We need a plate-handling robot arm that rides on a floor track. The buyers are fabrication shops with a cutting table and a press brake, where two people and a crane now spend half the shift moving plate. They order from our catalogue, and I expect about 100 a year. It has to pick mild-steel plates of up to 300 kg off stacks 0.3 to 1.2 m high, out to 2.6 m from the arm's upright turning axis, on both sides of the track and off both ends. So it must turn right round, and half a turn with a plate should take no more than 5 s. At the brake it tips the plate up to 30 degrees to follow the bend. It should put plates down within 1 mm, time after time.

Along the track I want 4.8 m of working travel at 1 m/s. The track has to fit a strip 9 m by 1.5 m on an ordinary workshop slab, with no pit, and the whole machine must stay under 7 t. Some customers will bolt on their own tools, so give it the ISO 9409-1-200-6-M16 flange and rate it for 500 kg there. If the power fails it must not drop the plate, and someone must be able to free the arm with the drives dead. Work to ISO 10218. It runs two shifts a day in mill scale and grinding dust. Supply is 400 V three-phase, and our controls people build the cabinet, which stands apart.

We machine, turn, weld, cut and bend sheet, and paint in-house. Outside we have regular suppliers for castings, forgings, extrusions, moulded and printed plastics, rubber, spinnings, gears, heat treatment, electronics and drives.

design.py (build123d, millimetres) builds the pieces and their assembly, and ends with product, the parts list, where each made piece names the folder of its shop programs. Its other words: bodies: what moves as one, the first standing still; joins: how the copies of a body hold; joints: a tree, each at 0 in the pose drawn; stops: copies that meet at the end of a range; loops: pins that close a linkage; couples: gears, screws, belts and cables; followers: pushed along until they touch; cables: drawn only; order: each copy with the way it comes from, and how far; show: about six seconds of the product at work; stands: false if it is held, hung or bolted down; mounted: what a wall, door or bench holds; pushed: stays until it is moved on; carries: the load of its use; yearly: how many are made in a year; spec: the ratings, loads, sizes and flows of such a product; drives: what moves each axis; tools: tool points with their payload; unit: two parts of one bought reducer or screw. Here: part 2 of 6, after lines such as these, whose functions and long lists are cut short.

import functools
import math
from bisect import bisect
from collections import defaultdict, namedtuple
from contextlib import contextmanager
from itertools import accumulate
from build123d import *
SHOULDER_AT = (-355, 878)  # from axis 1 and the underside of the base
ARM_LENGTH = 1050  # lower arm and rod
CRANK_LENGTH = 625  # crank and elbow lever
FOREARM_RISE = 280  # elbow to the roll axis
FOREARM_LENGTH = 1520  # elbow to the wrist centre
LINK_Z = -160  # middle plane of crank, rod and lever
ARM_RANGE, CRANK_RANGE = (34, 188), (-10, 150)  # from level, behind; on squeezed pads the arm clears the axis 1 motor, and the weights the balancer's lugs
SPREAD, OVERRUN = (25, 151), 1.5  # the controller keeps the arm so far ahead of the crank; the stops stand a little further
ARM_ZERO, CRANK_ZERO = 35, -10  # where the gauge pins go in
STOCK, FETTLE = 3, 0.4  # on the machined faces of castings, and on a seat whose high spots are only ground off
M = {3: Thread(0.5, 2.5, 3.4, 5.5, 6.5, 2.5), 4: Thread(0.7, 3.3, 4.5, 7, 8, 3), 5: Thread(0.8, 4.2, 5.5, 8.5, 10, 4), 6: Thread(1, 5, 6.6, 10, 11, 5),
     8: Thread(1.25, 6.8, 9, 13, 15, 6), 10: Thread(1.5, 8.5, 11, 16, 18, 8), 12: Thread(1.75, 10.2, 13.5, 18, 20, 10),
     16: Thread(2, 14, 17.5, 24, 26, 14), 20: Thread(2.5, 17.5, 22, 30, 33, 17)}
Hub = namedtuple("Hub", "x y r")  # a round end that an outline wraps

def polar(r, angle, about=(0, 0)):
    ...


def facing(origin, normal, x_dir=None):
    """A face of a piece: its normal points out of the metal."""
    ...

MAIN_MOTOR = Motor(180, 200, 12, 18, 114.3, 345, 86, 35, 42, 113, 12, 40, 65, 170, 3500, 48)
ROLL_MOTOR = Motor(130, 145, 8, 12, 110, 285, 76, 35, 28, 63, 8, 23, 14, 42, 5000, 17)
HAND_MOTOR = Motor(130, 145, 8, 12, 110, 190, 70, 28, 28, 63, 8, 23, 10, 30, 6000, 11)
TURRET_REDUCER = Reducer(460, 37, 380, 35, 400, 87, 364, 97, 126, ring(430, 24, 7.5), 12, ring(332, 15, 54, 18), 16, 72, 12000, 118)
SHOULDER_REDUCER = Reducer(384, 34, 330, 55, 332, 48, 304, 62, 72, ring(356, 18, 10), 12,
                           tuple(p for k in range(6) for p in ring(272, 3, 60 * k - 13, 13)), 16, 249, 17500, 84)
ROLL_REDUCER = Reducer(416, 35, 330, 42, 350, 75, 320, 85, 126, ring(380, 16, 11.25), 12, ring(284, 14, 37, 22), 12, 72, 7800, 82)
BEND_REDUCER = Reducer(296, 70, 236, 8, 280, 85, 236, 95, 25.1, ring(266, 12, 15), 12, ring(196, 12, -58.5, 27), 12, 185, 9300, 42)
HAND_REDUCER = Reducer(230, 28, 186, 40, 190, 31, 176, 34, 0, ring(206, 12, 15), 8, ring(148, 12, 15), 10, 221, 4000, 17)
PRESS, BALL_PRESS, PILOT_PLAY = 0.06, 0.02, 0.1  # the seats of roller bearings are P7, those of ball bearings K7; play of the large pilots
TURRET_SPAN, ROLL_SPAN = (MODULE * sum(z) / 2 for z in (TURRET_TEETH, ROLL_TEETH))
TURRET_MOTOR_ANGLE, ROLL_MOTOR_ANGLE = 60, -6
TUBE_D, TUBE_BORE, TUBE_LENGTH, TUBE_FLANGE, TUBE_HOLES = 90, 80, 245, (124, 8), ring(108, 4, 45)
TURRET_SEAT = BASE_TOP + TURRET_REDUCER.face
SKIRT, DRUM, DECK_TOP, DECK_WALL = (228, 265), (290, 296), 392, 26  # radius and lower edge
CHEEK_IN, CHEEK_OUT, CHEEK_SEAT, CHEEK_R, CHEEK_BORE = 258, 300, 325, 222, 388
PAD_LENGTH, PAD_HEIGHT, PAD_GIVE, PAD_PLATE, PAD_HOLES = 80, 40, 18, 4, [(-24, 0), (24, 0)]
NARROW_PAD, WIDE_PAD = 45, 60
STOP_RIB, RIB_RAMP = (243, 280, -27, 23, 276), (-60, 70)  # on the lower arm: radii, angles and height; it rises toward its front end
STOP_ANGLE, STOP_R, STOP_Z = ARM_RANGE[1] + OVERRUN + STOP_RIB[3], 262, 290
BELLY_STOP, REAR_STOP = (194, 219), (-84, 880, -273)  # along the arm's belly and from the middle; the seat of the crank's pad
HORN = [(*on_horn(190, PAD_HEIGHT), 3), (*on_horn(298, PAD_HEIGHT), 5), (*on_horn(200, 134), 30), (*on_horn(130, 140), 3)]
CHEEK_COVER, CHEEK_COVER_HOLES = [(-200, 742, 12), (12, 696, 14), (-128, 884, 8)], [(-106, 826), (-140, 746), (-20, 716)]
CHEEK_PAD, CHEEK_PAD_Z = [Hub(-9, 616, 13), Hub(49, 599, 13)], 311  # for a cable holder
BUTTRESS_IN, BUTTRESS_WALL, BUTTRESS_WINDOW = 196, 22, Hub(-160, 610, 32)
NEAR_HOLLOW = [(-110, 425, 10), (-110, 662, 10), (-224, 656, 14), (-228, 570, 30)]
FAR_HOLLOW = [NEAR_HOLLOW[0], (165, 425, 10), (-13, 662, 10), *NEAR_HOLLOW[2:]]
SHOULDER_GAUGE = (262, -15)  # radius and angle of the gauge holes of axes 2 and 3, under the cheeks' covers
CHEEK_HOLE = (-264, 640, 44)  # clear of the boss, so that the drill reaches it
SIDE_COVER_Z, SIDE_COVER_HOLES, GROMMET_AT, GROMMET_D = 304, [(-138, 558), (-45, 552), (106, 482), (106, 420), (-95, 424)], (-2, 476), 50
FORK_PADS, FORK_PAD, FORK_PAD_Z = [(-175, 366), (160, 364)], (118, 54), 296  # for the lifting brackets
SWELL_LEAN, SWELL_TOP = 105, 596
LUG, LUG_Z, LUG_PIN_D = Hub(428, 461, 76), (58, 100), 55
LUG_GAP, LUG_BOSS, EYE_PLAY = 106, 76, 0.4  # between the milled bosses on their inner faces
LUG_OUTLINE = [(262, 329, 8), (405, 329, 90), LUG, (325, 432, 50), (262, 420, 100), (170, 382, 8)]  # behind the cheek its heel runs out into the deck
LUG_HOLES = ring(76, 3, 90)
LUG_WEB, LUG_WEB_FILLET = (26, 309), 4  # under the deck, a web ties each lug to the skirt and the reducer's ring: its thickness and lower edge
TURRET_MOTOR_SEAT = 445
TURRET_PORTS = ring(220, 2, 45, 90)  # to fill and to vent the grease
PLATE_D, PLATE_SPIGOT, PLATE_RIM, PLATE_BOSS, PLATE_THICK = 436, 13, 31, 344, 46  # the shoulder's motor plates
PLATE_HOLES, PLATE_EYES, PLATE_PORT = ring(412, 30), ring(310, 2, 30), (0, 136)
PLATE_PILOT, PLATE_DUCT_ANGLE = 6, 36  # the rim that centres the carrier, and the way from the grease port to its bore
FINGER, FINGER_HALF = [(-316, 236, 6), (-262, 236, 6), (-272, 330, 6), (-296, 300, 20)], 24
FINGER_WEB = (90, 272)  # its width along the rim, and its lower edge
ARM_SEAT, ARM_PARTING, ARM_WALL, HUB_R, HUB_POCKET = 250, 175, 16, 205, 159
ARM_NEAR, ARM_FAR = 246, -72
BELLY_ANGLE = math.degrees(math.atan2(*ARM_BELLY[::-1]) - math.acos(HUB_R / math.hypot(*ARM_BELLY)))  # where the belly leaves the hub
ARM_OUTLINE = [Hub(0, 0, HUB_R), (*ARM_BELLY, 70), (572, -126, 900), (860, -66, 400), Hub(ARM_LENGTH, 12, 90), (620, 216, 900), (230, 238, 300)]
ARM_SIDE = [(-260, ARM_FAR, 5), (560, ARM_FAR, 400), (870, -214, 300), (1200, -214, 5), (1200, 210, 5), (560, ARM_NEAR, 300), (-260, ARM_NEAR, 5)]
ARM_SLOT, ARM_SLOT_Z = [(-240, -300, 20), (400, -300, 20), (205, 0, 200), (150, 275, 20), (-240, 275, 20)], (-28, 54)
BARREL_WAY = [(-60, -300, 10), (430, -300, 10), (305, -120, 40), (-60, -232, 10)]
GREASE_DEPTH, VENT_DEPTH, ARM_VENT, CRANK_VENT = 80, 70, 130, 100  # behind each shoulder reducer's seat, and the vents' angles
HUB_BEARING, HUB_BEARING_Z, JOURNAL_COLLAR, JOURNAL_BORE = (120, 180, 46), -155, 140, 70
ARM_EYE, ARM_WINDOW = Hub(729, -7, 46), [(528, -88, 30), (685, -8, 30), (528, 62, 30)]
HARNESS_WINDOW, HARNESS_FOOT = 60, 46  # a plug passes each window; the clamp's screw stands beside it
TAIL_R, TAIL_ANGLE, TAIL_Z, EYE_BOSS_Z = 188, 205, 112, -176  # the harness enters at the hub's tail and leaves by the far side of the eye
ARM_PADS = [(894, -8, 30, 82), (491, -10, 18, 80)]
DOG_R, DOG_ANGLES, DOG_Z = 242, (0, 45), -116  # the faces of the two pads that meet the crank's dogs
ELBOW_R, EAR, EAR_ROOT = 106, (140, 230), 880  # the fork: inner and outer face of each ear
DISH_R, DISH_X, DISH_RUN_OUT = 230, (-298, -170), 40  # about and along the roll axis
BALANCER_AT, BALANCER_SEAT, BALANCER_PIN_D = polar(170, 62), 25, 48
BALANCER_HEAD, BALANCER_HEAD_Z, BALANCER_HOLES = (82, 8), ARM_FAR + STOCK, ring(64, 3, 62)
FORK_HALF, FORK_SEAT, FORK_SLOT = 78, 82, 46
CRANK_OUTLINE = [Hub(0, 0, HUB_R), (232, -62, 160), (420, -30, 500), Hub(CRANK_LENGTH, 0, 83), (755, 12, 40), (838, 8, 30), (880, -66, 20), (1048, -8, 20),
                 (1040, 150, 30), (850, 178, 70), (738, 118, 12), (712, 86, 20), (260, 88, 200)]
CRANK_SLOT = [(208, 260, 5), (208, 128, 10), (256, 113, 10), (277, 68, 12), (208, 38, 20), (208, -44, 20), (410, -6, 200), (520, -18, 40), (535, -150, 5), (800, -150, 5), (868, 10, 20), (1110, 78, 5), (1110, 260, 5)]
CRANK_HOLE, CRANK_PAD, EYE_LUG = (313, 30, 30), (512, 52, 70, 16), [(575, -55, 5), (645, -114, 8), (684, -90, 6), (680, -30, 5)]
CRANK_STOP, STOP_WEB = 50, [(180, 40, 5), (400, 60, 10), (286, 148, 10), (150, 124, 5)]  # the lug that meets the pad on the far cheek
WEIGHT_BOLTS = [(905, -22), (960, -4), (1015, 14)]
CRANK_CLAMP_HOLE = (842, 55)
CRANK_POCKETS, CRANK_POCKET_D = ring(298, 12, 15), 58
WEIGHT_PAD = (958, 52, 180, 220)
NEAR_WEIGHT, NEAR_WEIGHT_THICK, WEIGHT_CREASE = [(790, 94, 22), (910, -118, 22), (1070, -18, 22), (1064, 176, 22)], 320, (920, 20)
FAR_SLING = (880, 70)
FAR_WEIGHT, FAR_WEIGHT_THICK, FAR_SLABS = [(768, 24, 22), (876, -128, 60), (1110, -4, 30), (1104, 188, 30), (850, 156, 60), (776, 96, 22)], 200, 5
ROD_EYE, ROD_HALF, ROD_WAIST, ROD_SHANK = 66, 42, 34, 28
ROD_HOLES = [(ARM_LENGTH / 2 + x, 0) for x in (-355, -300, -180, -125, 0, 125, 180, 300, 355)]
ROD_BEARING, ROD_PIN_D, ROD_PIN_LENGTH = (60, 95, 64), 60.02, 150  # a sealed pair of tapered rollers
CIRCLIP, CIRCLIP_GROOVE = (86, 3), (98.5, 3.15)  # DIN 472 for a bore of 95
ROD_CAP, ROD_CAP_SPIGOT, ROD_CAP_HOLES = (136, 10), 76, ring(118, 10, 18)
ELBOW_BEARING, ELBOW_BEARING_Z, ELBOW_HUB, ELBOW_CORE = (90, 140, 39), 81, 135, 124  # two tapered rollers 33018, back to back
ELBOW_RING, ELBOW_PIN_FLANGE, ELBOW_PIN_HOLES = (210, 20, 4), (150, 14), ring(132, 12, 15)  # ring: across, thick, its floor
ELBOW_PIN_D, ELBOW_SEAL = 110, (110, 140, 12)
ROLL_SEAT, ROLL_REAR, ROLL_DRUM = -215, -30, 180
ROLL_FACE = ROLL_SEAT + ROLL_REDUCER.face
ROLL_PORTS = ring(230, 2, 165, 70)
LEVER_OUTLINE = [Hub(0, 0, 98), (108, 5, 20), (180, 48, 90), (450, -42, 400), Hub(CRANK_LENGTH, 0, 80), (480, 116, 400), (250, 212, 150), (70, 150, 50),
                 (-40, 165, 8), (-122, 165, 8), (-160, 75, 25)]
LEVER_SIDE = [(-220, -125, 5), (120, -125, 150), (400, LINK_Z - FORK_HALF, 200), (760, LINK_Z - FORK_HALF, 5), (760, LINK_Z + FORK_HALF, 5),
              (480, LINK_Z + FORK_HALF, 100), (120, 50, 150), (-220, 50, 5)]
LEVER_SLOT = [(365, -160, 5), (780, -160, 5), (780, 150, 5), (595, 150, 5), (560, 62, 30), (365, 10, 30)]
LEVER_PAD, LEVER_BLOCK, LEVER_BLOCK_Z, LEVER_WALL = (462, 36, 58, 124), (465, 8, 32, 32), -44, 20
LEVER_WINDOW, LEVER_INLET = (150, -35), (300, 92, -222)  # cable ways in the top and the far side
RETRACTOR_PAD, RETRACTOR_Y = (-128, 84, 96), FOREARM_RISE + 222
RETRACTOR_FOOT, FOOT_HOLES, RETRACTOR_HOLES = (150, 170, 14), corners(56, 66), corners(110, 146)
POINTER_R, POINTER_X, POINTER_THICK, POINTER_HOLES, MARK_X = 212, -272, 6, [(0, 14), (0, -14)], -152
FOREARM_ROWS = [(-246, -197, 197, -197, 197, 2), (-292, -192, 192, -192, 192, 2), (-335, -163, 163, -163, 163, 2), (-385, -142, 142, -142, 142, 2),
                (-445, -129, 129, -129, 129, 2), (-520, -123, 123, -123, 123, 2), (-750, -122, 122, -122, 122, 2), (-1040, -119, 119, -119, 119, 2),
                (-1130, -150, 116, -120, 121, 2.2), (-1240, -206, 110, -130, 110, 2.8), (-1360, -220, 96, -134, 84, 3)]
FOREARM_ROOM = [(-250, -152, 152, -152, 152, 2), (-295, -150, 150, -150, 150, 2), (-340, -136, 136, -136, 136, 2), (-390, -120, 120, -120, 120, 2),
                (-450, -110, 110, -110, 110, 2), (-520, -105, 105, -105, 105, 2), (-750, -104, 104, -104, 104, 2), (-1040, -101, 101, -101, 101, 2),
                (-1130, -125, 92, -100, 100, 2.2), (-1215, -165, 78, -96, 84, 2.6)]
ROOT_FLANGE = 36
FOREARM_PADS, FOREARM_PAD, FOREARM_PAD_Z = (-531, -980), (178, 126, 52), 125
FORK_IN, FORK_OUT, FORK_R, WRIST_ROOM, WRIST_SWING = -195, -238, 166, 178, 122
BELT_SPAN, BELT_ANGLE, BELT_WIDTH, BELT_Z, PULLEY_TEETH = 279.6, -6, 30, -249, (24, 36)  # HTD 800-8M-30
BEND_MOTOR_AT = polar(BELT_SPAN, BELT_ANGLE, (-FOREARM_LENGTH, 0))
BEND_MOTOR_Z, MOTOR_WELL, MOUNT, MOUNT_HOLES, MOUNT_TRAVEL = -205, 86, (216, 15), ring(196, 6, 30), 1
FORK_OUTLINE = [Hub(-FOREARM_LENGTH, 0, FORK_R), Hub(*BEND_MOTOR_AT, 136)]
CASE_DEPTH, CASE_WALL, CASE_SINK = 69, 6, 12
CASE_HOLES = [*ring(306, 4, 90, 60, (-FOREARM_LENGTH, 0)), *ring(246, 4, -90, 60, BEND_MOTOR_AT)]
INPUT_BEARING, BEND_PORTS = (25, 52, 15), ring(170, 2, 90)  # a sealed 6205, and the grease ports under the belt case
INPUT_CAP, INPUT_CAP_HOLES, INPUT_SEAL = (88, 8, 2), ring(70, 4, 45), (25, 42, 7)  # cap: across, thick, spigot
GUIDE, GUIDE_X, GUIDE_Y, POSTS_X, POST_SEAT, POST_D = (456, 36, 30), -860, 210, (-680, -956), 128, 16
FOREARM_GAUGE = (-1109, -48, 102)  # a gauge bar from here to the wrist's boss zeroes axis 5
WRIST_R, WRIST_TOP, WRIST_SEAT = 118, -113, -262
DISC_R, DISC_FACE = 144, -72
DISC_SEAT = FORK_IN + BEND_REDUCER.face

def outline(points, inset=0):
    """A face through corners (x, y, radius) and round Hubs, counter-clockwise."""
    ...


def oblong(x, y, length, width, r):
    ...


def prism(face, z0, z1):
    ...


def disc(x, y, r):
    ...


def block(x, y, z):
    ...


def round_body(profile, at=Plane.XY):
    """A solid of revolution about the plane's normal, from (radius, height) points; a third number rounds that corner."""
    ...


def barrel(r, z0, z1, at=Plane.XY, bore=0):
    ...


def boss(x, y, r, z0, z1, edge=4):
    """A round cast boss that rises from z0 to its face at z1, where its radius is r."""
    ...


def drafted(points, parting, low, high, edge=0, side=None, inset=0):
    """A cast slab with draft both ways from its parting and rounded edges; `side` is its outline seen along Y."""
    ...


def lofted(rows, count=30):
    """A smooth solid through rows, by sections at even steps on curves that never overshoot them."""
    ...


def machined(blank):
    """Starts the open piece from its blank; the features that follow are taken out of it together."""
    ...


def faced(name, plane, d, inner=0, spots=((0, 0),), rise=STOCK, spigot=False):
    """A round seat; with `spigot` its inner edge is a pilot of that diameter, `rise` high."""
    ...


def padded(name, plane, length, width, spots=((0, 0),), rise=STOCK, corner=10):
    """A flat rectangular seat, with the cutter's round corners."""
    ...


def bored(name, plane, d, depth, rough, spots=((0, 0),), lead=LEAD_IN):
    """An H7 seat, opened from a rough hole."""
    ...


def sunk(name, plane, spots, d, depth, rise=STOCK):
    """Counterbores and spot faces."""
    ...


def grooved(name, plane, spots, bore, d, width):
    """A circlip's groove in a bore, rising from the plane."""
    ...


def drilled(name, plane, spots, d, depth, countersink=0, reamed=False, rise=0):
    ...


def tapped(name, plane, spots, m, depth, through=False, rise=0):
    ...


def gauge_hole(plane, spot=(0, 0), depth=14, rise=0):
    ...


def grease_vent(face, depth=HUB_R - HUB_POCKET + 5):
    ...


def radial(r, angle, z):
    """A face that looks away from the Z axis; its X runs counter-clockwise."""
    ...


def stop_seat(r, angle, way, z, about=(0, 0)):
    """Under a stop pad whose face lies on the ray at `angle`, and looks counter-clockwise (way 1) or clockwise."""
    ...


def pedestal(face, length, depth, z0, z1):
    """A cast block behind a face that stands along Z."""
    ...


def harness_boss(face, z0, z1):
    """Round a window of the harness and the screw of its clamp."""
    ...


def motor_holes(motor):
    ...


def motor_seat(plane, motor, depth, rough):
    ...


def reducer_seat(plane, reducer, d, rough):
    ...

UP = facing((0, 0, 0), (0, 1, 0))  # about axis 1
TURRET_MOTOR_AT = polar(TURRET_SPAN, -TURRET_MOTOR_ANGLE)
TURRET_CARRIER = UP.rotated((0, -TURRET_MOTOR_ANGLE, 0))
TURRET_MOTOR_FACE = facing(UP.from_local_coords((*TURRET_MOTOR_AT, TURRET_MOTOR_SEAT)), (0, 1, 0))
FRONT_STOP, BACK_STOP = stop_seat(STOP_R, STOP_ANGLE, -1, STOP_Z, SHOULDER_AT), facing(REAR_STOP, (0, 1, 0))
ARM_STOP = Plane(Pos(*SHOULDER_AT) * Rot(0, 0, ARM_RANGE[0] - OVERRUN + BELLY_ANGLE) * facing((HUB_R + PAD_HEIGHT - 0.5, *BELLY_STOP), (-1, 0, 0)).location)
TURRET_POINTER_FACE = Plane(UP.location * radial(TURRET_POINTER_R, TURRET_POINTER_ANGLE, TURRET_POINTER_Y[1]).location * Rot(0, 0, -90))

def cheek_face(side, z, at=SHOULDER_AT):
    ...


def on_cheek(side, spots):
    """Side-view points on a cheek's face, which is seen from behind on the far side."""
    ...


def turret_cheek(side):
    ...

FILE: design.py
@functools.cache
def turret_casting():
    ceiling, carrier_r = DECK_TOP - DECK_WALL, TURRET_REDUCER.carrier_d / 2
    pinion = Plane(UP.from_local_coords((*TURRET_MOTOR_AT, 0)), (1, 0, 0), (0, 1, 0))
    with BuildPart() as turret:
        # Deck, rim, skirt and the ring that sits on the reducer, with a web in line with each lug
        add(round_body([(0, ceiling), (148, ceiling, 6), (148, TURRET_SEAT - STOCK), (carrier_r - STOCK, TURRET_SEAT - STOCK), (carrier_r - STOCK, TURRET_SEAT - 7),
                        (194, TURRET_SEAT - 7), (194, TURRET_SEAT + 6), (184, TURRET_SEAT + 14), (184, ceiling, 6), (210, ceiling, 6), (208, SKIRT[1]), (SKIRT[0], SKIRT[1], 3), (SKIRT[0], ceiling, 6),
                        (DRUM[0] - 20, ceiling, 6), (DRUM[0] - 20, DRUM[1]), (DRUM[0], DRUM[1], 8), (DRUM[0], DECK_TOP, 8), (0, DECK_TOP)], UP))
        web = UP * drafted(oblong(DRUM[0] / 2, sum(LUG_Z) / 2, DRUM[0], LUG_WEB[0], 10), ceiling + 5, LUG_WEB[1], ceiling + 5, 5) & barrel(DRUM[0] - 10, 0, 500, UP, carrier_r)
        add([web, web.mirror(Plane.XY)])
        fillet(turret.edges(Select.NEW), LUG_WEB_FILLET)
        add(round_body([(0, DECK_TOP - 5), (63, DECK_TOP - 5), (62, DECK_TOP + STOCK), (0, DECK_TOP + STOCK)], UP))
        for x, y in FORK_PADS:
            pad = drafted(oblong(x, y, *FORK_PAD, 8), 150, 150, FORK_PAD_Z + STOCK) - barrel(DRUM[0] - 10, 0, 500, UP)
            add([pad, pad.mirror(Plane.XY)])
        add(block((-110, 235), (DECK_TOP - 22, DECK_TOP - 1), (-CHEEK_IN - 20, CHEEK_IN + 20)))
        # The front wall leans forward under the shoulder
        wall = [Solid.make_loft([UP.offset(y) * Pos(x, 0) * Wire.make_circle(r) for x, y in ((0, DECK_TOP - 12), (-SWELL_LEAN, SWELL_TOP))]) for r in (DRUM[0] - 4, DRUM[0] - 28, DRUM[0] - 16)]
        add((wall[0] - wall[1]) & block((-500, -105), (0, 800), (-CHEEK_IN - 12, CHEEK_IN + 12)))
        add([turret_cheek(1), turret_cheek(-1)])
        # Seats of the pads: the arm's in front and behind, and the crank's
        add(prism(outline(HORN) - disc(*SHOULDER_AT, HUB_R + 4), ARM_SEAT + 1, CHEEK_SEAT - 1))
        add(pedestal(ARM_STOP, PAD_LENGTH + 6, 42, BUTTRESS_IN + 1, CHEEK_IN + 8))
        add(pedestal(BACK_STOP, PAD_LENGTH + 6, 46, 1 - CHEEK_OUT, REAR_STOP[2] + WIDE_PAD / 2))
        # Each buttress runs into the front wall and the deck, and is cored out
        for side, hollow in ((1, NEAR_HOLLOW), (-1, FAR_HOLLOW)):
            across = lambda *heights: sorted(side * z for z in heights)
            add(wall[2] & block((-500, -95), (0, 800), across(BUTTRESS_IN + 4, CHEEK_IN + 8)))
            haunch = [(DECK_TOP - 2, BUTTRESS_IN - 22), (DECK_TOP + 70, BUTTRESS_IN + 6), (DECK_TOP - 2, BUTTRESS_IN + 6)]
            add(Solid.extrude(Face(Wire.make_polygon([(-205, y, side * z) for y, z in haunch])), (112, 0, 0)))
            add(prism(outline(hollow), *across(BUTTRESS_IN + BUTTRESS_WALL, CHEEK_IN + 6)), mode=Mode.SUBTRACT)
            add(prism(disc(*BUTTRESS_WINDOW), *across(BUTTRESS_IN - 1, CHEEK_IN)), mode=Mode.SUBTRACT)
        # Boss of the axis 1 motor, with the pinion's chamber under it
        add(pinion * prism(outline(oblong(0, 0, MAIN_MOTOR.side + 4, MAIN_MOTOR.side + 4, 14)), DECK_TOP - 10, TURRET_MOTOR_SEAT + STOCK))
        add(barrel(76, TURRET_SEAT - 5, ceiling + 5, pinion) - barrel(148, 0, 500, UP))
        add(barrel(MAIN_MOTOR.pilot / 2 - STOCK, TURRET_SEAT + 10, 500, pinion), mode=Mode.SUBTRACT)
        add(barrel(TUBE_D / 2 - STOCK, 300, 500, UP), mode=Mode.SUBTRACT)
        # Lugs of the balancer, the finger that meets the stop of axis 1, and the pad of its pointer
        lug = drafted(LUG_OUTLINE, LUG_Z[0], LUG_Z[0], LUG_Z[1] - 2, 6).fuse(boss(LUG.x, LUG.y, 50, LUG_Z[0] + 5, LUG_Z[1] + STOCK)) - barrel(DRUM[0] - 10, 0, ceiling + 5, UP)
        lug += boss(LUG.x, LUG.y, LUG_BOSS / 2, LUG_Z[0] + 5, LUG_GAP / 2 - STOCK, 2)
        add([lug, lug.mirror(Plane.XY)])
        add(drafted(FINGER, 0, -FINGER_HALF, FINGER_HALF, 4))
        add(barrel(DRUM[0] - 1, FINGER_WEB[1], DRUM[1] + 12, UP, DRUM[0] - 19) & block((-400, 0), (0, 400), (-FINGER_WEB[0] / 2, FINGER_WEB[0] / 2)))
        add(TURRET_POINTER_FACE * prism(outline(oblong(0, 0, 24, 46, 5)), -16, 0))
    return turret.part


def make_turret():
    under, deck = facing((0, TURRET_SEAT, 0), (0, -1, 0)), TURRET_CARRIER.offset(DECK_TOP)
    with BuildPart() as turret, machined(turret_casting()):
        faced("carrier seat", under, TURRET_REDUCER.carrier_d - 1, 290)
        bored("carrier pilot", under.offset(7), TURRET_REDUCER.carrier_d, 7, TURRET_REDUCER.carrier_d - 2 * STOCK)
        drilled("carrier screws", deck, TURRET_REDUCER.carrier_holes, M[16].clear, DECK_TOP - TURRET_SEAT + STOCK + 1)
        sunk("carrier screw seats", deck, TURRET_REDUCER.carrier_holes, 28, 2)
        faced("tube seat", UP.offset(DECK_TOP), 128, 76)
        bored("tube pilot", UP.offset(DECK_TOP), TUBE_D, DECK_WALL + 1, TUBE_D - 2 * STOCK)
        tapped("tube screws", UP.offset(DECK_TOP), TUBE_HOLES, 6, 14)
        tapped("grease ports", UP.offset(DECK_TOP), TURRET_PORTS, 10, DECK_WALL, through=True)
        motor_seat(TURRET_MOTOR_FACE, MAIN_MOTOR, 10, MAIN_MOTOR.pilot - 2 * STOCK)
        for side in (1, -1):
            seat, (outer, cover, pads) = cheek_face(side, CHEEK_SEAT), (cheek_face(side, z, (0, 0)) for z in (CHEEK_OUT, SIDE_COVER_Z, FORK_PAD_Z))
            faced("motor plate seat", seat, 2 * CHEEK_R + 6, CHEEK_BORE - 16)
            bored("motor plate pilot", seat, CHEEK_BORE, 25, CHEEK_BORE - 2 * STOCK)
            tapped("motor plate screws", seat, PLATE_HOLES, 10, 24)
            padded("cover seat", cover, 300, 186, on_cheek(side, [(-22, 491)]))
            tapped("cover screws", cover, on_cheek(side, SIDE_COVER_HOLES), 5, 12)
            drilled("sling hole", outer, on_cheek(side, [CHEEK_HOLE]), CHEEK_HOLE[2], CHEEK_OUT - BUTTRESS_IN + 1)
            tapped("cheek cover screws", outer, on_cheek(side, CHEEK_COVER_HOLES), 5, 12)
            gauge_hole(outer, *on_cheek(side, [polar(*SHOULDER_GAUGE, SHOULDER_AT)]), CHEEK_OUT - CHEEK_IN + 1)
            tapped("holder screw", cheek_face(side, CHEEK_PAD_Z, CHEEK_PAD[1][:2]), [(0, 0)], 10, 18)
            padded("bracket pads", pads, FORK_PAD[0] + 4, FORK_PAD[1] + 4, on_cheek(side, FORK_PADS), rise=5)
            tapped("bracket screws", pads, on_cheek(side, [(x + dx, y) for x, y in FORK_PADS for dx in (-26, 26)]), 16, 28)
            faced("lug face", cheek_face(side, LUG_Z[1], LUG[:2]), 110)
            padded("lug's inner face", cheek_face(side, -LUG_GAP / 2, LUG[:2]), LUG_BOSS + 4, LUG_BOSS + 4)
        bored("lug bores", cheek_face(-1, LUG_Z[1], LUG[:2]), LUG_PIN_D, 2 * LUG_Z[1] + 1, LUG_PIN_D - 1)
        tapped("lug pin screws", cheek_face(-1, LUG_Z[1], LUG[:2]), LUG_HOLES, 6, 15)
        for stop in (FRONT_STOP, ARM_STOP, BACK_STOP):
            tapped("stop pad", stop, PAD_HOLES, 6, 14)
        tapped("pointer screws", TURRET_POINTER_FACE, POINTER_HOLES, 5, 13)
    return turret.part


@functools.cache
def motor_plate_casting():
    rough, pilot, rim = MAIN_MOTOR.pilot / 2 - STOCK, SHOULDER_REDUCER.carrier_d / 2 - STOCK, -PLATE_PILOT - STOCK
    return round_body([(rough - 12, 10), (100, 10, 6), (106, -STOCK), (pilot - 0.3, -STOCK), (pilot, rim), (CHEEK_BORE / 2 + STOCK - 0.5, rim),
                       (CHEEK_BORE / 2 + STOCK, PLATE_SPIGOT - STOCK), (PLATE_D / 2 - 0.3, PLATE_SPIGOT - STOCK),
                       (PLATE_D / 2, PLATE_SPIGOT + 3), (PLATE_D / 2 - 0.5, PLATE_RIM, 3), (PLATE_BOSS / 2 + 10, PLATE_RIM, 10), (PLATE_BOSS / 2, PLATE_THICK, 6),
                       (124, PLATE_THICK), (121, PLATE_THICK + STOCK), (rough, PLATE_THICK + STOCK), (rough - 0.5, PLATE_THICK - 16), (rough - 12, PLATE_THICK - 16)])


@functools.cache
def make_motor_plate():
    inner, outer = facing((0, 0, 0), (0, 0, -1)), Plane.XY.offset(PLATE_THICK)
    with BuildPart() as plate:
        add(motor_plate_casting())
        faced("pilot's rim", inner.offset(PLATE_PILOT), CHEEK_BORE + 10, SHOULDER_REDUCER.carrier_d - 12)
        faced("carrier seat", inner, SHOULDER_REDUCER.carrier_d - 8, 200)
        bored("carrier pilot", inner.offset(PLATE_PILOT), SHOULDER_REDUCER.carrier_d, PLATE_PILOT, SHOULDER_REDUCER.carrier_d - 8)
        faced("rim and spigot", inner.offset(-PLATE_SPIGOT), PLATE_D + 2, CHEEK_BORE - PILOT_PLAY, rise=PLATE_SPIGOT + PLATE_PILOT, spigot=True)
        drilled("carrier screws", outer, SHOULDER_REDUCER.carrier_holes, M[16].clear, PLATE_THICK + STOCK + 1)
        drilled("cheek screws", Plane.XY.offset(PLATE_RIM), PLATE_HOLES, M[10].clear, PLATE_RIM - PLATE_SPIGOT + STOCK + 1)
        sunk("carrier screw heads", outer, SHOULDER_REDUCER.carrier_holes, M[16].sink, 17)
        sunk("cheek screw heads", Plane.XY.offset(PLATE_RIM), PLATE_HOLES, M[10].sink, 8)
        faced("motor seat", outer, 252, 100)
        bored("motor pilot", outer, MAIN_MOTOR.pilot, 10, MAIN_MOTOR.pilot - 2 * STOCK)
        tapped("motor screws", outer, motor_holes(MAIN_MOTOR), 12, 22)
        tapped("lifting threads", outer, PLATE_EYES, 10, 14)
        # Grease goes in here, along the input gear and through the reducer, and out by the vent in the hub
        tapped("grease port", outer, [PLATE_PORT], 10, 15)
        duct = facing((*PLATE_PORT, PLATE_THICK - 17), (0, *polar(-1, PLATE_DUCT_ANGLE)))
        drilled("grease duct", duct.offset(46), [(0, 0)], 6, 46)
    return plate.part


# ================================================================ lower arm: from the shoulder, X toward the elbow
ARM_TAIL, ARM_OUTLET = radial(TAIL_R, TAIL_ANGLE, TAIL_Z), facing((*ARM_EYE[:2], EYE_BOSS_Z), (0, 0, -1))
ARM_VENT_FACE = radial(HUB_R, ARM_VENT, ARM_SEAT - VENT_DEPTH)
BALANCER_FACE = facing((*BALANCER_AT, BALANCER_HEAD_Z), (0, 0, -1))
BALANCER_PIN_LENGTH = ARM_SLOT_Z[1] + ARM_WALL - BALANCER_HEAD_Z
FORK_GAP = oblong(EAR_ROOT + 200, 0, 400, 2 * EAR[0], 40)
DOG_SEATS = [stop_seat(DOG_R, angle, way, DOG_Z) for way, angle in zip((-1, 1), DOG_ANGLES)]
DOG_LUG = [(*tuple(seat.from_local_coords((0, side * (WIDE_PAD / 2 + 1))))[:2], 3) for seat in DOG_SEATS for side in (1, -1)]


def stop_rib():
    """Its low end passes under the near cheek, and its high end meets the front pad."""
    (r0, r1, a0, a1, low), foot, high = STOP_RIB, ARM_NEAR - 11, STOP_Z + PAD_LENGTH / 2
    with BuildPart() as rib:
        with BuildSketch(Plane.XZ.rotated((0, 0, a0))):
            Polygon((r0 - 3, foot), (r1 + 3, foot), (r1, high + 1), (r0, high + 1), align=None)
        revolve(axis=Axis.Z, revolution_arc=a1 - a0)
        with BuildSketch(Plane.YZ):
            Polygon((-r1, 0), (r1, 0), (r1, high), (RIB_RAMP[1], high), (RIB_RAMP[0], low), (-r1, low), align=None)
        extrude(amount=2 * r1, mode=Mode.INTERSECT)
    return rib.part


def roll_dish(wall=0):
    folded = SPREAD[0] - OVERRUN - math.degrees(PAD_GIVE / DOG_R)
    r, front, rear, run_out = DISH_R + wall, DISH_X[0] - wall / 2, DISH_X[1], DISH_RUN_OUT + wall
    dish = round_body([(0, front - run_out), (r - run_out, front - run_out), (r, front, 20 + wall), (r, rear), (0, rear)], ROLL_AXIS)
    return Pos(ARM_LENGTH, 0) * Rot(0, 0, -folded) * dish


@functools.cache
def lower_arm_skin():
    collar = HUB_BEARING_Z + HUB_BEARING[2] - 2
    with BuildPart() as arm:
        add(drafted(ARM_OUTLINE, ARM_PARTING, -240, 260, 14, ARM_SIDE))
        add(boss(0, 0, HUB_R - 8, ARM_PARTING, ARM_SEAT + STOCK))
        # The fork of the elbow
        for side in (1, -1):
            add(boss(ARM_LENGTH, 0, ELBOW_R, side * (EAR[0] - 5), side * (EAR[1] + STOCK)))
        extrude(Plane.XZ * outline(FORK_GAP), amount=300, both=True, mode=Mode.SUBTRACT)
        add(roll_dish(), mode=Mode.SUBTRACT)
        # The balancer's slot, with a boss for its pin on each side
        add([prism(outline(ARM_SLOT), *ARM_SLOT_Z), prism(outline(BARREL_WAY), ARM_FAR - 10, ARM_SLOT_Z[1])], mode=Mode.SUBTRACT)
        add([boss(*BALANCER_AT, 46, ARM_SLOT_Z[1] + 5, BALANCER_SEAT), boss(*BALANCER_AT, 46, ARM_SLOT_Z[0] - 5, -BALANCER_SEAT, 2)])
        # The journal and the lug of two pads, toward the crank
        add([boss(0, 0, JOURNAL_COLLAR / 2, ARM_FAR + 5, collar, 2), boss(0, 0, HUB_BEARING[0] / 2 + STOCK, collar + 5, HUB_BEARING_Z - STOCK, 2)])
        add(round_body([(0, ARM_FAR + 1), (JOURNAL_COLLAR / 2 + 14, ARM_FAR + 1), (JOURNAL_COLLAR / 2 - 1, ARM_FAR - 22), (0, ARM_FAR - 22)]))
        add(prism(outline(DOG_LUG), DOG_Z - PAD_LENGTH / 2, ARM_FAR + 5))
        # Seats of the harness clamps
        add(harness_boss(ARM_OUTLET, -70, 0))
        add(harness_boss(ARM_TAIL, 0, 30), mode=Mode.SUBTRACT)
        for x, y, length, width in ARM_PADS:
            add(drafted(oblong(x, y, length, width, 6), 200, 200, 236 if x > 560 else 253, 2))
        add(stop_rib())
    return arm.part

@functools.cache
def lower_arm_room():
    """One hollow from the hub's tail, under the reducer's pocket, into both ears of the fork."""
    with BuildPart() as room:
        add(drafted(ARM_OUTLINE, ARM_PARTING, -240, 260, 8, ARM_SIDE, ARM_WALL) & block((-300, ARM_LENGTH - ELBOW_R), (-400, 400), (-400, 400)))
        extrude(Plane.XZ * outline(FORK_GAP, -ARM_WALL - 6), amount=300, both=True, mode=Mode.SUBTRACT)
        add(roll_dish(ARM_WALL), mode=Mode.SUBTRACT)
        add(barrel(HUB_R + 4, ARM_SEAT - GREASE_DEPTH - ARM_WALL, 400), mode=Mode.SUBTRACT)
        add([prism(outline(way, -ARM_WALL - 6), -200, ARM_SLOT_Z[1] + ARM_WALL) for way in (ARM_SLOT, BARREL_WAY)], mode=Mode.SUBTRACT)
        add(ARM_TAIL * block((-120, 120), (-80, 80), (-22, 30)), mode=Mode.SUBTRACT)
        # The walls are thicker under the pads' lug, and where the belly meets its pad
        add(prism(outline(DOG_LUG, -25), ARM_FAR, ARM_FAR + 2 * ARM_WALL), mode=Mode.SUBTRACT)
        add(Rot(0, 0, BELLY_ANGLE) * block((HUB_R - 2 * ARM_WALL, HUB_R), (0, 300), (ARM_PARTING + 5, ARM_NEAR)), mode=Mode.SUBTRACT)
        add([prism(disc(*ARM_EYE), 50, 290), prism(outline(ARM_WINDOW), ARM_PARTING, 290)])
        add([barrel(HARNESS_WINDOW / 2, -90, 25, face) for face in (ARM_TAIL, ARM_OUTLET)])
    return room.part


def grease_pocket(seat):
    """Behind a shoulder reducer, from the face of its seat."""
    return round_body([(0, -GREASE_DEPTH), (HUB_POCKET - 1, -GREASE_DEPTH, 4), (HUB_POCKET, -62), (HUB_POCKET + STOCK, -58), (HUB_POCKET + STOCK, 50), (0, 50)], seat)


@functools.cache
def lower_arm_pockets():
    return [grease_pocket(Plane.XY.offset(ARM_SEAT)), barrel(ELBOW_PIN_D / 2 - STOCK, -EAR[1] - 30, EAR[1] + 50, Plane((ARM_LENGTH, 0, 0))),
            barrel(JOURNAL_BORE / 2, HUB_BEARING_Z - 40, ARM_SLOT_Z[0] + 1)]


@functools.cache
def lower_arm_casting():
    return lower_arm_skin().cut(lower_arm_room(), *lower_arm_pockets())


def make_lower_arm():
    journal = facing((0, 0, HUB_BEARING_Z), (0, 0, -1))
    with BuildPart() as arm, machined(lower_arm_casting()):
        reducer_seat(Plane.XY.offset(ARM_SEAT), SHOULDER_REDUCER, 2 * HUB_R, 2 * (HUB_POCKET + STOCK))
        gauge_hole(Plane.XY.offset(ARM_NEAR), polar(SHOULDER_GAUGE[0], SHOULDER_GAUGE[1] - ARM_ZERO), ARM_WALL + 1)
        faced("journal's end", journal, JOURNAL_COLLAR, JOURNAL_BORE - 10)
        faced("journal", journal.offset(-HUB_BEARING[2] - 1), JOURNAL_COLLAR + 6, HUB_BEARING[0] - 0.02, rise=HUB_BEARING[2] + 1, spigot=True)
        for side in (1, -1):
            ear = cheek_face(side, EAR[1], (ARM_LENGTH, 0))
            faced("ear face", ear, 2 * ELBOW_R + 6, ELBOW_PIN_D - 16)
            bored("ear bore", ear, ELBOW_PIN_D, EAR[1] - EAR[0] + 1, ELBOW_PIN_D - 2 * STOCK)
            tapped("pin screws", ear, ELBOW_PIN_HOLES, 8, 25)
        sunk("balancer pin's seat", BALANCER_FACE.offset(STOCK), [(0, 0)], BALANCER_HEAD[0] + 4, STOCK)
        bored("balancer pin", BALANCER_FACE, BALANCER_PIN_D, BALANCER_PIN_LENGTH + 1, BALANCER_PIN_D - 1)
        tapped("balancer pin's screws", BALANCER_FACE, BALANCER_HOLES, 6, 15)
        grease_vent(ARM_VENT_FACE)
        for seat in DOG_SEATS:
            tapped("stop pad", seat, PAD_HOLES, 6, 14)
        for face in (ARM_TAIL, ARM_OUTLET):
            tapped("harness clamp", face, [(-HARNESS_FOOT, 0)], 6, 14)
    return arm.part


# ================================================================ crank: from the shoulder in the rod's plane, X toward the rod
CRANK_SEAT = -ARM_SEAT - LINK_Z
CRANK_VENT_FACE = radial(HUB_R, CRANK_VENT, CRANK_SEAT + VENT_DEPTH)
CRANK_STOP_FACE = Plane(Rot(0, 0, OVERRUN - CRANK_RANGE[0]) * facing((REAR_STOP[0] - SHOULDER_AT[0], REAR_STOP[1] - SHOULDER_AT[1] + PAD_HEIGHT, 0), (0, -1, 0)).location)
# Two dogs catch the pads on the arm's lug, so that the parallelogram cannot fold flat
DOG_TIP = DOG_R + WIDE_PAD / 2
DOG = [(170, -1, 3), (DOG_TIP, -1, 3), (DOG_TIP - 6, 40, 12), (135, 130, 5)]
DOGS = [Rot(0, 0, angle + spread + way * OVERRUN) for way, angle, spread in zip((-1, 1), DOG_ANGLES, SPREAD)]


def rod_fork(at):
    """Both faces of a fork for the rod, and the bore through its two cheeks."""
    for side in (1, -1):
        face = facing(at + Vector(0, 0, side * FORK_SEAT), (0, 0, side))
        faced("cap seat", face, ROD_CAP[0] + 14, ROD_CAP_SPIGOT - 16)
        tapped("cap screws", face, ROD_CAP_HOLES, 6, 14)
    bored("cap bores", face, ROD_CAP_SPIGOT, 2 * FORK_SEAT + 1, ROD_CAP_SPIGOT - 2 * STOCK)
    bored("cap bore's mouth", facing(at + Vector(0, 0, FORK_SEAT), (0, 0, 1)), ROD_CAP_SPIGOT, 1, ROD_CAP_SPIGOT)


@functools.cache
def crank_skin():
    with BuildPart() as crank:
        add(drafted(CRANK_OUTLINE, 0, -FORK_HALF, FORK_HALF, 8))
        add(boss(0, 0, HUB_R - 8, 0, CRANK_SEAT - STOCK))
        for side in (1, -1):
            add(boss(CRANK_LENGTH, 0, ROD_CAP[0] / 2 + 3, side * 50, side * (FORK_SEAT + STOCK), 2))
            pad = drafted([(892, -46, 10), (1036, 2, 10), (1030, 140, 20), (880, 150, 20)], 60, 60, FORK_SEAT + STOCK)
            add(pad if side > 0 else pad.mirror(Plane.XY))
        add(drafted(oblong(*CRANK_PAD, 6), 70, 70, FORK_HALF + 5, 2))
        add([drafted(web, -FORK_SLOT - 1, 2 - FORK_HALF, -FORK_SLOT - 1) for web in (STOP_WEB, EYE_LUG)])
        add(pedestal(CRANK_STOP_FACE, PAD_LENGTH, CRANK_STOP, REAR_STOP[2] - WIDE_PAD / 2 - LINK_Z, -FORK_SLOT - 2))
        # The flank is cut back to the hub for the pads' way, up to the first dog
        add(DOGS[0] * drafted(oblong(DOG_R, -20, WIDE_PAD, 50, 3), 0, 0, FORK_HALF - 1))
        add(DOGS[0] * (drafted(oblong(150, 149, 300, 300, 3), FORK_SEAT, 0, FORK_SEAT) - boss(0, 0, HUB_R - 1.5, 0, FORK_SEAT)), mode=Mode.SUBTRACT)
        add(DOGS[1] * drafted(DOG, 0, 0, FORK_HALF - 1))
        add([boss(*spot, CRANK_POCKET_D / 2, FORK_HALF + 1, HUB_BEARING_Z - LINK_Z, 8) for spot in CRANK_POCKETS], mode=Mode.SUBTRACT)
        add(boss(0, 0, HUB_BEARING[1] / 2 - STOCK - 2, FORK_HALF + 1, HUB_BEARING_Z - LINK_Z + STOCK, 2), mode=Mode.SUBTRACT)
        add(boss(0, 0, HUB_BEARING[1] / 2 - 10, FORK_HALF, HUB_BEARING_Z - LINK_Z - 3, 2), mode=Mode.SUBTRACT)
    return crank.part


@functools.cache
def crank_rooms():
    grease = grease_pocket(facing((0, 0, CRANK_SEAT), (0, 0, -1)))
    slot = drafted(CRANK_SLOT, 0, -FORK_SLOT, FORK_SLOT).fuse(barrel(ROD_CAP_SPIGOT / 2 - STOCK, -125, 125, Plane((CRANK_LENGTH, 0, 0))))
    return [grease, slot]


@functools.cache
def crank_casting():
    return crank_skin().cut(*crank_rooms())


def make_crank():
    with BuildPart() as crank, machined(crank_casting()):
        reducer_seat(facing((0, 0, CRANK_SEAT), (0, 0, -1)), SHOULDER_REDUCER, 2 * HUB_R, 2 * (HUB_POCKET + STOCK))
        rod_fork(Vector(CRANK_LENGTH, 0, 0))
        for side in (1, -1):
            padded("weight seat", cheek_face(side, FORK_SEAT, WEIGHT_PAD[:2]), *WEIGHT_PAD[2:])
        drilled("weight bolts", Plane.XY.offset(FORK_SEAT), WEIGHT_BOLTS, M[20].clear, 2 * FORK_SEAT + STOCK + 1)
        bored("hub bearing", Plane.XY.offset(FORK_HALF), HUB_BEARING[1] - PRESS, FORK_HALF + LINK_Z - HUB_BEARING_Z, HUB_BEARING[1] - 22)
        gauge_hole(cheek_face(-1, FORK_HALF, polar(SHOULDER_GAUGE[0], SHOULDER_GAUGE[1] - CRANK_ZERO)))
        grease_vent(CRANK_VENT_FACE)
        drilled("sling hole", Plane.XY.offset(FORK_HALF), [CRANK_HOLE[:2], CRANK_CLAMP_HOLE], CRANK_HOLE[2], 2 * FORK_HALF + 1)
    return crank.part


@functools.cache
def near_weight_casting():
    crease, slope = WEIGHT_CREASE
    side = [(700, -20, 5), (1150, -20, 5), (1150, NEAR_WEIGHT_THICK - (1150 - crease) * math.tan(math.radians(slope)), 5), (crease, NEAR_WEIGHT_THICK, 120), (700, NEAR_WEIGHT_THICK, 5)]
    return drafted(NEAR_WEIGHT, -FETTLE, -FETTLE, NEAR_WEIGHT_THICK + 10, 10, side)


def make_near_weight():
    seat = facing((0, 0, 0), (0, 0, -1))
    with BuildPart() as weight:
        add(near_weight_casting())
        split(bisect_by=seat, keep=Keep.BOTTOM)
        tapped("bolts", seat, on_cheek(-1, WEIGHT_BOLTS), 20, 34)
    return weight.part


@functools.cache
def far_weight_casting():
    return drafted(FAR_WEIGHT, STOCK, -FAR_WEIGHT_THICK - FETTLE, STOCK, 8).cut(*[boss(*spot, 20, STOCK + 1, -7, 3) for spot in WEIGHT_BOLTS])


@functools.cache
def make_far_weight():
    """One slab of the stack."""
    back = facing((0, 0, -FAR_WEIGHT_THICK), (0, 0, -1))
    with BuildPart() as weight:
        add(far_weight_casting())
        split(bisect_by=back, keep=Keep.BOTTOM)
        padded("seat", Plane.XY, 360, 310, [(940, 36)])
        drilled("bolts", back, on_cheek(-1, WEIGHT_BOLTS), M[20].clear, FAR_WEIGHT_THICK + STOCK + 1)
        drilled("sling hole", back, on_cheek(-1, [FAR_SLING]), 20, FAR_WEIGHT_THICK + STOCK + 1)
    return weight.part


# ================================================================ rod
@functools.cache
def rod_skin():
    waist = [(ARM_LENGTH / 2 + x, y, 900) for x, y in ((-220, -ROD_WAIST), (220, -ROD_WAIST), (220, ROD_WAIST), (-220, ROD_WAIST))]
    with BuildPart() as rod:
        add(drafted([Hub(0, 0, ROD_EYE - 2), *waist[:2], Hub(ARM_LENGTH, 0, ROD_EYE - 2), *waist[2:]], 0, -ROD_SHANK, ROD_SHANK, 6))
        for x in (0, ARM_LENGTH):
            for side in (1, -1):
                add(boss(x, 0, ROD_EYE, 0, side * (ROD_HALF + STOCK * (side > 0))))
    return rod.part


@functools.cache
def rod_cores():
    seat, lip = ROD_BEARING[1] / 2 - STOCK, -ROD_BEARING[2] / 2 + STOCK
    return [round_body([(0, -75), (42, -75), (42, lip), (seat, lip), (seat, 75), (0, 75)], Plane((x, 0, 0))) for x in (0, ARM_LENGTH)]


def make_rod():
    face, eyes = Plane.XY.offset(ROD_HALF), [(0, 0), (ARM_LENGTH, 0)]
    with BuildPart() as rod:
        add(rod_skin().cut(*rod_cores()))
        faced("eye faces", face, 2 * ROD_EYE + 6, ROD_BEARING[1] - 16, eyes)
        bored("bearing seats", face, ROD_BEARING[1] - PRESS, ROD_HALF + ROD_BEARING[2] / 2, 82, eyes)
        grooved("circlip grooves", Plane.XY.offset(ROD_BEARING[2] / 2), eyes, ROD_BEARING[1], *CIRCLIP_GROOVE)
        drilled("clamp holes", Plane.XY.offset(ROD_SHANK), ROD_HOLES, 12, 2 * ROD_SHANK + 1, countersink=18)
    return rod.part


# ================================================================ elbow housing: from the elbow, X toward the rod
ROLL_AXIS = facing((0, FOREARM_RISE, 0), (1, 0, 0), (0, 0, 1))  # its heights are the housing's x
ROLL_MOTOR_AT = polar(ROLL_SPAN, -ROLL_MOTOR_ANGLE)
ROLL_CARRIER = Plane(ROLL_AXIS.location * Rot(0, 0, -ROLL_MOTOR_ANGLE))
ROLL_MOTOR_FACE = facing(ROLL_AXIS.from_local_coords((*ROLL_MOTOR_AT, ROLL_REAR)), (1, 0, 0), (0, 0, 1))
RETRACTOR_FACE = facing((RETRACTOR_PAD[0], RETRACTOR_Y, 0), (0, 1, 0))
MARK_FACE = facing((MARK_X, FOREARM_RISE, POINTER_R), (0, 0, 1))
LEVER_INLET_FACE = facing(LEVER_INLET, (0, 0, -1))


@functools.cache
def elbow_housing_casting():
    r, carrier_r, front = ROLL_REDUCER.d / 2, ROLL_REDUCER.carrier_d / 2, ROLL_SEAT + ROLL_REDUCER.flange + 4
    pinion = Plane(ROLL_MOTOR_FACE.offset(-ROLL_REAR).location)
    with BuildPart() as housing:
        add(drafted(LEVER_OUTLINE, -105, -260, 70, 10, LEVER_SIDE))
        add(harness_boss(LEVER_INLET_FACE, -56, 0))
        add((drafted(LEVER_OUTLINE, -105, -260, 70, 0, LEVER_SIDE, LEVER_WALL) & block((-135, 520), (-200, 300), (-300, 100))) - barrel(102, -300, 300), mode=Mode.SUBTRACT)
        for side in (1, -1):
            add(boss(0, 0, ELBOW_R - 2, 0, side * (ELBOW_HUB + STOCK)))
        add(round_body([(0, front), (r, front, 4), (r, -138, 10), (ROLL_DRUM, -112, 20), (ROLL_DRUM - 4, ROLL_REAR - 2, 10), (64, ROLL_REAR - 2), (63, ROLL_REAR + STOCK), (0, ROLL_REAR + STOCK)], ROLL_AXIS))
        add(round_body([(0, -150), (60, -150), (92, -112, 30), (88, ROLL_REAR + STOCK), (0, ROLL_REAR + STOCK)], pinion))
        add(drafted([(-120, 430, 6), (84, 412, 6), (20, 452, 80), (-120, 480, 6)], 0, -70, 50, 5) - barrel(150, -200, 200, ROLL_AXIS))
        add(RETRACTOR_FACE * prism(outline(oblong(0, 0, *RETRACTOR_PAD[1:], 8)), -40, STOCK))
        add(MARK_FACE * prism(outline(oblong(0, 0, 40, 56, 6)), -20, STOCK))
        for side in (1, -1):
            add(boss(CRANK_LENGTH, 0, ROD_CAP[0] / 2 + 3, LINK_Z + side * 50, LINK_Z + side * (FORK_SEAT + STOCK), 2))
        add(drafted(oblong(*LEVER_PAD, 16), -100, -100, -56, 3))
        add(drafted(oblong(*LEVER_BLOCK, 5), -60, -60, LEVER_BLOCK_Z, 2))
        # Rooms: the gears' chamber, the bearings' seats, the rod's slot and the cables' windows
        add(round_body([(0, front - 1), (180, front - 1), (180, ROLL_FACE - 7), (carrier_r - STOCK, ROLL_FACE - 7), (carrier_r - STOCK, ROLL_FACE - STOCK), (124, ROLL_FACE - STOCK),
                        (123, ROLL_FACE + 36, 4), (156, ROLL_FACE + 38, 10), (154, ROLL_REAR - 28, 10), (TUBE_D / 2 - STOCK, ROLL_REAR - 28), (TUBE_D / 2 - STOCK, ROLL_REAR + 10), (0, ROLL_REAR + 10)], ROLL_AXIS), mode=Mode.SUBTRACT)
        add(barrel(ROLL_MOTOR.pilot / 2 - STOCK, -104, ROLL_REAR + 10, pinion), mode=Mode.SUBTRACT)
        seat, shoulder, end = ELBOW_BEARING[1] / 2 - STOCK, ELBOW_BEARING_Z + STOCK, ELBOW_HUB + 15
        half = [(0, end), (seat, end), (seat, shoulder), (ELBOW_CORE / 2, shoulder), (ELBOW_CORE / 2, shoulder - 20), (seat + 12, shoulder - 36)]
        add(round_body([*((r, -z) for r, z in half), *half[::-1]]), mode=Mode.SUBTRACT)
        add(prism(outline(LEVER_SLOT), LINK_Z - FORK_SLOT, LINK_Z + FORK_SLOT), mode=Mode.SUBTRACT)
        add(barrel(ROD_CAP_SPIGOT / 2 - STOCK, -260, -60, Plane((CRANK_LENGTH, 0, 0))), mode=Mode.SUBTRACT)
        add([barrel(40, 125, 230, facing((LEVER_WINDOW[0], 0, LEVER_WINDOW[1]), (0, 1, 0))), barrel(HARNESS_WINDOW / 2, -75, 1, LEVER_INLET_FACE)], mode=Mode.SUBTRACT)
    return housing.part


def make_elbow_housing():
    front, rear = facing((ROLL_FACE, FOREARM_RISE, 0), (-1, 0, 0)), ROLL_AXIS.offset(ROLL_REAR)
    with BuildPart() as housing, machined(elbow_housing_casting()):
        faced("carrier seat", front, ROLL_REDUCER.carrier_d - 1, 240)
        bored("carrier pilot", front.offset(7), ROLL_REDUCER.carrier_d, 7, ROLL_REDUCER.carrier_d - 2 * STOCK)
        tapped("carrier screws", front, [tuple(front.to_local_coords(ROLL_CARRIER.from_local_coords(p)))[:2] for p in ROLL_REDUCER.carrier_holes], 12, 24)
        faced("tube seat", rear, 128, 76)
        bored("tube pilot", rear, TUBE_D, 29, TUBE_D - 2 * STOCK)
        tapped("tube screws", rear, TUBE_HOLES, 6, 14)
        tapped("grease ports", rear.offset(-2), ROLL_PORTS, 10, 26, through=True)
        faced("motor seat", ROLL_MOTOR_FACE, 180, 96)
        bored("motor pilot", ROLL_MOTOR_FACE, ROLL_MOTOR.pilot, 10, ROLL_MOTOR.pilot - 2 * STOCK)
        tapped("motor screws", ROLL_MOTOR_FACE, motor_holes(ROLL_MOTOR), 8, 17)
        for side in (1, -1):
            hub = cheek_face(side, ELBOW_HUB, (0, 0))
            faced("hub face", hub, 2 * ELBOW_R + 4, ELBOW_BEARING[1] - 16)
            bored("bearing seat", hub, ELBOW_BEARING[1] - PRESS, ELBOW_HUB - ELBOW_BEARING_Z, ELBOW_CORE)
        tapped("harness clamp", LEVER_INLET_FACE, [(-HARNESS_FOOT, 0)], 6, 14)
        tapped("holder screw", Plane.XY.offset(LEVER_BLOCK_Z), [LEVER_BLOCK[:2]], 10, 16)
        rod_fork(Vector(CRANK_LENGTH, 0, LINK_Z))
        padded("retractor seat", RETRACTOR_FACE, RETRACTOR_PAD[1] + 8, RETRACTOR_PAD[2] + 8)
        tapped("retractor screws", RETRACTOR_FACE, FOOT_HOLES, 8, 16)
        padded("mark seat", MARK_FACE, 48, 66, rise=5)
        tapped("mark screws", MARK_FACE, POINTER_HOLES, 5, 13)
    return housing.part


# ================================================================ forearm: on the roll axis, x from the elbow
FOREARM_AXIS = facing((0, 0, 0), (1, 0, 0), (0, 0, 1))
BEND_AXIS = Plane((-FOREARM_LENGTH, 0, 0))
POINTER_FACE = facing((POINTER_X, 0, POINTER_R), (0, 0, 1))


@functools.cache
def forearm_skin():
    with BuildPart() as forearm:
        add(lofted(FOREARM_ROWS[::-1]))
        add(round_body([(0, -252), (ROLL_REDUCER.d / 2 - 4, -252, 3), (ROLL_REDUCER.d / 2, ROLL_SEAT + STOCK), (0, ROLL_SEAT + STOCK)], FOREARM_AXIS))
        for x in FOREARM_PADS:
            add(prism(outline(oblong(x, 0, *FOREARM_PAD)), -200, 200) & (Pos(x, 0) * Rot(90, 0, 0) * drafted(oblong(0, 0, 220, 2 * (FOREARM_PAD_Z + STOCK + 1), 5), 0, -70, 70)))
        for x in POSTS_X:
            add(round_body([(0, 100), (20, 100), (16, POST_SEAT + STOCK), (0, POST_SEAT + STOCK)], facing((x, 0, 0), (0, 1, 0))))
        add(POINTER_FACE * prism(outline(oblong(4, 0, 44, 50, 6)), -40, STOCK))
        add(prism(outline(FORK_OUTLINE), FORK_OUT - STOCK, FORK_IN + STOCK))
        add(round_body([(0, FORK_IN), (118, FORK_IN), (96, -70), (0, -70)], Plane((*BEND_MOTOR_AT, 0))))
    return forearm.part


@functools.cache
def forearm_rooms():
    """The hollow with the motor's well, and the room in which the wrist swings."""
    pilot, mount = ROLL_REDUCER.spigot_d / 2 - STOCK, MOUNT[0] / 2 + MOUNT_TRAVEL + 1
    with BuildPart() as hollow:
        add(lofted(FOREARM_ROOM[::-1], 24))
        add(barrel(pilot, ROLL_SEAT - ROLL_REDUCER.spigot - 8, ROLL_SEAT + 60, FOREARM_AXIS))
        add(round_body([(0, -290), (mount - STOCK, -290), (mount - STOCK, BEND_MOTOR_Z - STOCK), (MOTOR_WELL, BEND_MOTOR_Z - STOCK), (MOTOR_WELL, 170), (0, 170)], Plane((*BEND_MOTOR_AT, 0))))
    with BuildPart() as swing:
        with BuildSketch(BEND_AXIS.offset(FORK_IN + STOCK)):
            Circle(WRIST_ROOM)
        extrude(amount=360)
        with BuildSketch(BEND_AXIS.offset(-WRIST_R - 8)):
            for side in (1, -1):
                with Locations(Rot(0, 0, side * (180 - WRIST_SWING))):
                    Rectangle(400, 2 * WRIST_R + 8, align=(Align.MIN, Align.CENTER))
        extrude(amount=290)
        add(barrel(BEND_REDUCER.spigot_d / 2 - 5, FORK_IN - 22, FORK_IN + 10, BEND_AXIS))
    return [hollow.part, swing.part]


@functools.cache
def forearm_casting():
    scallops = [FOREARM_AXIS * Pos(*spot) * barrel(12, ROLL_SEAT - 125, ROLL_SEAT - ROOT_FLANGE) for spot in ROLL_REDUCER.case_holes]
    reliefs = [FOREARM_AXIS * boss(*spot, 12, ROLL_SEAT + STOCK + 1, ROLL_SEAT - 6, 2) for spot in ROLL_REDUCER.case_holes]
    return forearm_skin().cut(*forearm_rooms(), *scallops, *reliefs)


def make_forearm():
    root, inner, outer = FOREARM_AXIS.offset(ROLL_SEAT), BEND_AXIS.offset(FORK_IN), facing((-FOREARM_LENGTH, 0, FORK_OUT), (0, 0, -1))
    mount = facing((*BEND_MOTOR_AT, FORK_OUT), (0, 0, -1))
    with BuildPart() as forearm, machined(forearm_casting()):
        faced("roll seat", root, ROLL_REDUCER.d + 4, ROLL_REDUCER.spigot_d - 16)
        bored("roll pilot", root, ROLL_REDUCER.spigot_d, ROLL_REDUCER.spigot + 3, ROLL_REDUCER.spigot_d - 2 * STOCK)
        drilled("roll screws", root, ROLL_REDUCER.case_holes, M[12].clear, 44)
        faced("bend seat", inner, 2 * FORK_R + 12, BEND_REDUCER.spigot_d - 20)
        bored("bend pilot", inner, BEND_REDUCER.spigot_d, BEND_REDUCER.spigot + 2, BEND_REDUCER.spigot_d - 10)
        padded("case seat", outer, BELT_SPAN + 2 * FORK_R, 2 * FORK_R + 10, [(BELT_SPAN / 2 - 12, 0)])
        drilled("bend screws", outer, BEND_REDUCER.case_holes, M[12].clear, FORK_IN - FORK_OUT + STOCK + 1)
        sunk("bend screw heads", outer, BEND_REDUCER.case_holes, M[12].sink, 13)
        drilled("input shaft", outer, [(0, 0)], 44, 22)
        bored("input bearing", outer, INPUT_BEARING[1] - BALL_PRESS, INPUT_BEARING[2] + INPUT_CAP[2], 44)
        tapped("input cap screws", outer, INPUT_CAP_HOLES, 6, 12)
        sunk("gauge seat", Plane(FOREARM_GAUGE), [(0, 0)], 16, 0, rise=12)
        gauge_hole(Plane(FOREARM_GAUGE), depth=10)
        tapped("grease ports", outer, BEND_PORTS, 10, 21, through=True)
        bored("mount pocket", mount, MOUNT[0] + 2 * MOUNT_TRAVEL + 2, BEND_MOTOR_Z - FORK_OUT, 2 * MOTOR_WELL - 4, lead=0)
        tapped("mount screws", mount.offset(FORK_OUT - BEND_MOTOR_Z), MOUNT_HOLES, 8, 18)
        tapped("case screws", facing((0, 0, FORK_OUT), (0, 0, -1)), on_cheek(-1, CASE_HOLES), 6, 16)
        for side in (1, -1):
            padded("pads", cheek_face(side, FOREARM_PAD_Z, (0, 0)), FOREARM_PAD[0] + 4, FOREARM_PAD[1] + 4, [(x, 0) for x in FOREARM_PADS], rise=6)
        padded("pointer seat", POINTER_FACE, 56, 60, [(4, 0)])
        tapped("pointer screws", POINTER_FACE, POINTER_HOLES, 5, 13)
        for x in POSTS_X:
            padded("post seat", facing((x, POST_SEAT, 0), (0, 1, 0)), 40, 40)
            tapped("guide post", facing((x, POST_SEAT, 0), (0, 1, 0)), [(0, 0)], 8, 28, through=True)
    return forearm.part


@functools.cache
def belt_case_casting():
    with BuildPart() as case:
        add(drafted(FORK_OUTLINE, STOCK, -CASE_DEPTH, STOCK, 12))
        add(drafted(FORK_OUTLINE, STOCK + 1, CASE_WALL - CASE_DEPTH, STOCK + 1, 6, inset=CASE_WALL), mode=Mode.SUBTRACT)
        for spot in CASE_HOLES:
            add(boss(*spot, 9, 3 - CASE_DEPTH, STOCK - 0.5, 0.5))
    return case.part


def make_belt_case():
    back = facing((0, 0, -CASE_DEPTH), (0, 0, -1))
    with BuildPart() as case:
        add(belt_case_casting())
        padded("rim", Plane.XY, BELT_SPAN + 2 * FORK_R, 2 * FORK_R + 10, [(BELT_SPAN / 2 - 12 - FOREARM_LENGTH, 0)])
        drilled("screws", back, on_cheek(-1, CASE_HOLES), M[6].clear, CASE_DEPTH + STOCK + 1)
        sunk("screw heads", back, on_cheek(-1, CASE_HOLES), M[6].sink, CASE_SINK)
    return case.part


# ================================================================ wrist: from the wrist centre, the flange toward -Y
HAND_SEAT = facing((0, WRIST_SEAT, 0), (0, -1, 0))
HAND_MOTOR_FACE = UP.offset(WRIST_TOP)

@functools.cache
def wrist_skin():
    with BuildPart() as wrist:
        add(round_body([(0, WRIST_SEAT - STOCK), (WRIST_R - 2, WRIST_SEAT - STOCK), (WRIST_R, WRIST_SEAT + 30, 200), (WRIST_R, WRIST_TOP, 4), (98, WRIST_TOP), (95, WRIST_TOP + STOCK), (0, WRIST_TOP + STOCK)], UP))
        add(block((-200, 200), (-165, 0), (-200, DISC_SEAT - 5)), mode=Mode.SUBTRACT)
        add(round_body([(0, DISC_SEAT - 5), (DISC_R, DISC_SEAT - 5, 3), (DISC_R, DISC_FACE, 4), (0, DISC_FACE)]))
        # Gussets from the disc to the barrel, and the grease boss in front
        for side in (1, -1):
            add(facing((side * 106, 0, 0), (1, 0, 0)) * prism(outline([(-150, DISC_FACE - 10, 4), (-58, DISC_FACE - 10, 4), (-62, -40, 30), (-118, 40, 30), (-150, 30, 4)]), -8, 8))
        add(drafted(oblong(0, -152, 92, 70, 10), 90, 90, WRIST_R + 10, 6))
    return wrist.part


@functools.cache
def wrist_rooms():
    pilot, rough = HAND_REDUCER.spigot_d / 2 - STOCK, HAND_MOTOR.pilot / 2 - STOCK
    return [round_body([(0, WRIST_SEAT - 50), (pilot, WRIST_SEAT - 50), (pilot, -215), (94, -210), (94, WRIST_TOP - 25, 8), (rough - 12, WRIST_TOP - 25), (rough - 12, WRIST_TOP - 13),
                        (rough, WRIST_TOP - 13), (rough, WRIST_TOP + 6), (0, WRIST_TOP + 6)], UP),
            round_body([(0, -150), (BEND_REDUCER.carrier_d / 2 - STOCK, -150), (BEND_REDUCER.carrier_d / 2 - STOCK, DISC_SEAT - STOCK), (62, DISC_SEAT - STOCK), (58, DISC_SEAT + 6),
                        (30, DISC_SEAT + 6), (30, DISC_FACE + 6), (0, DISC_FACE + 6)])]


@functools.cache
def wrist_casting():
    return wrist_skin().cut(*wrist_rooms())
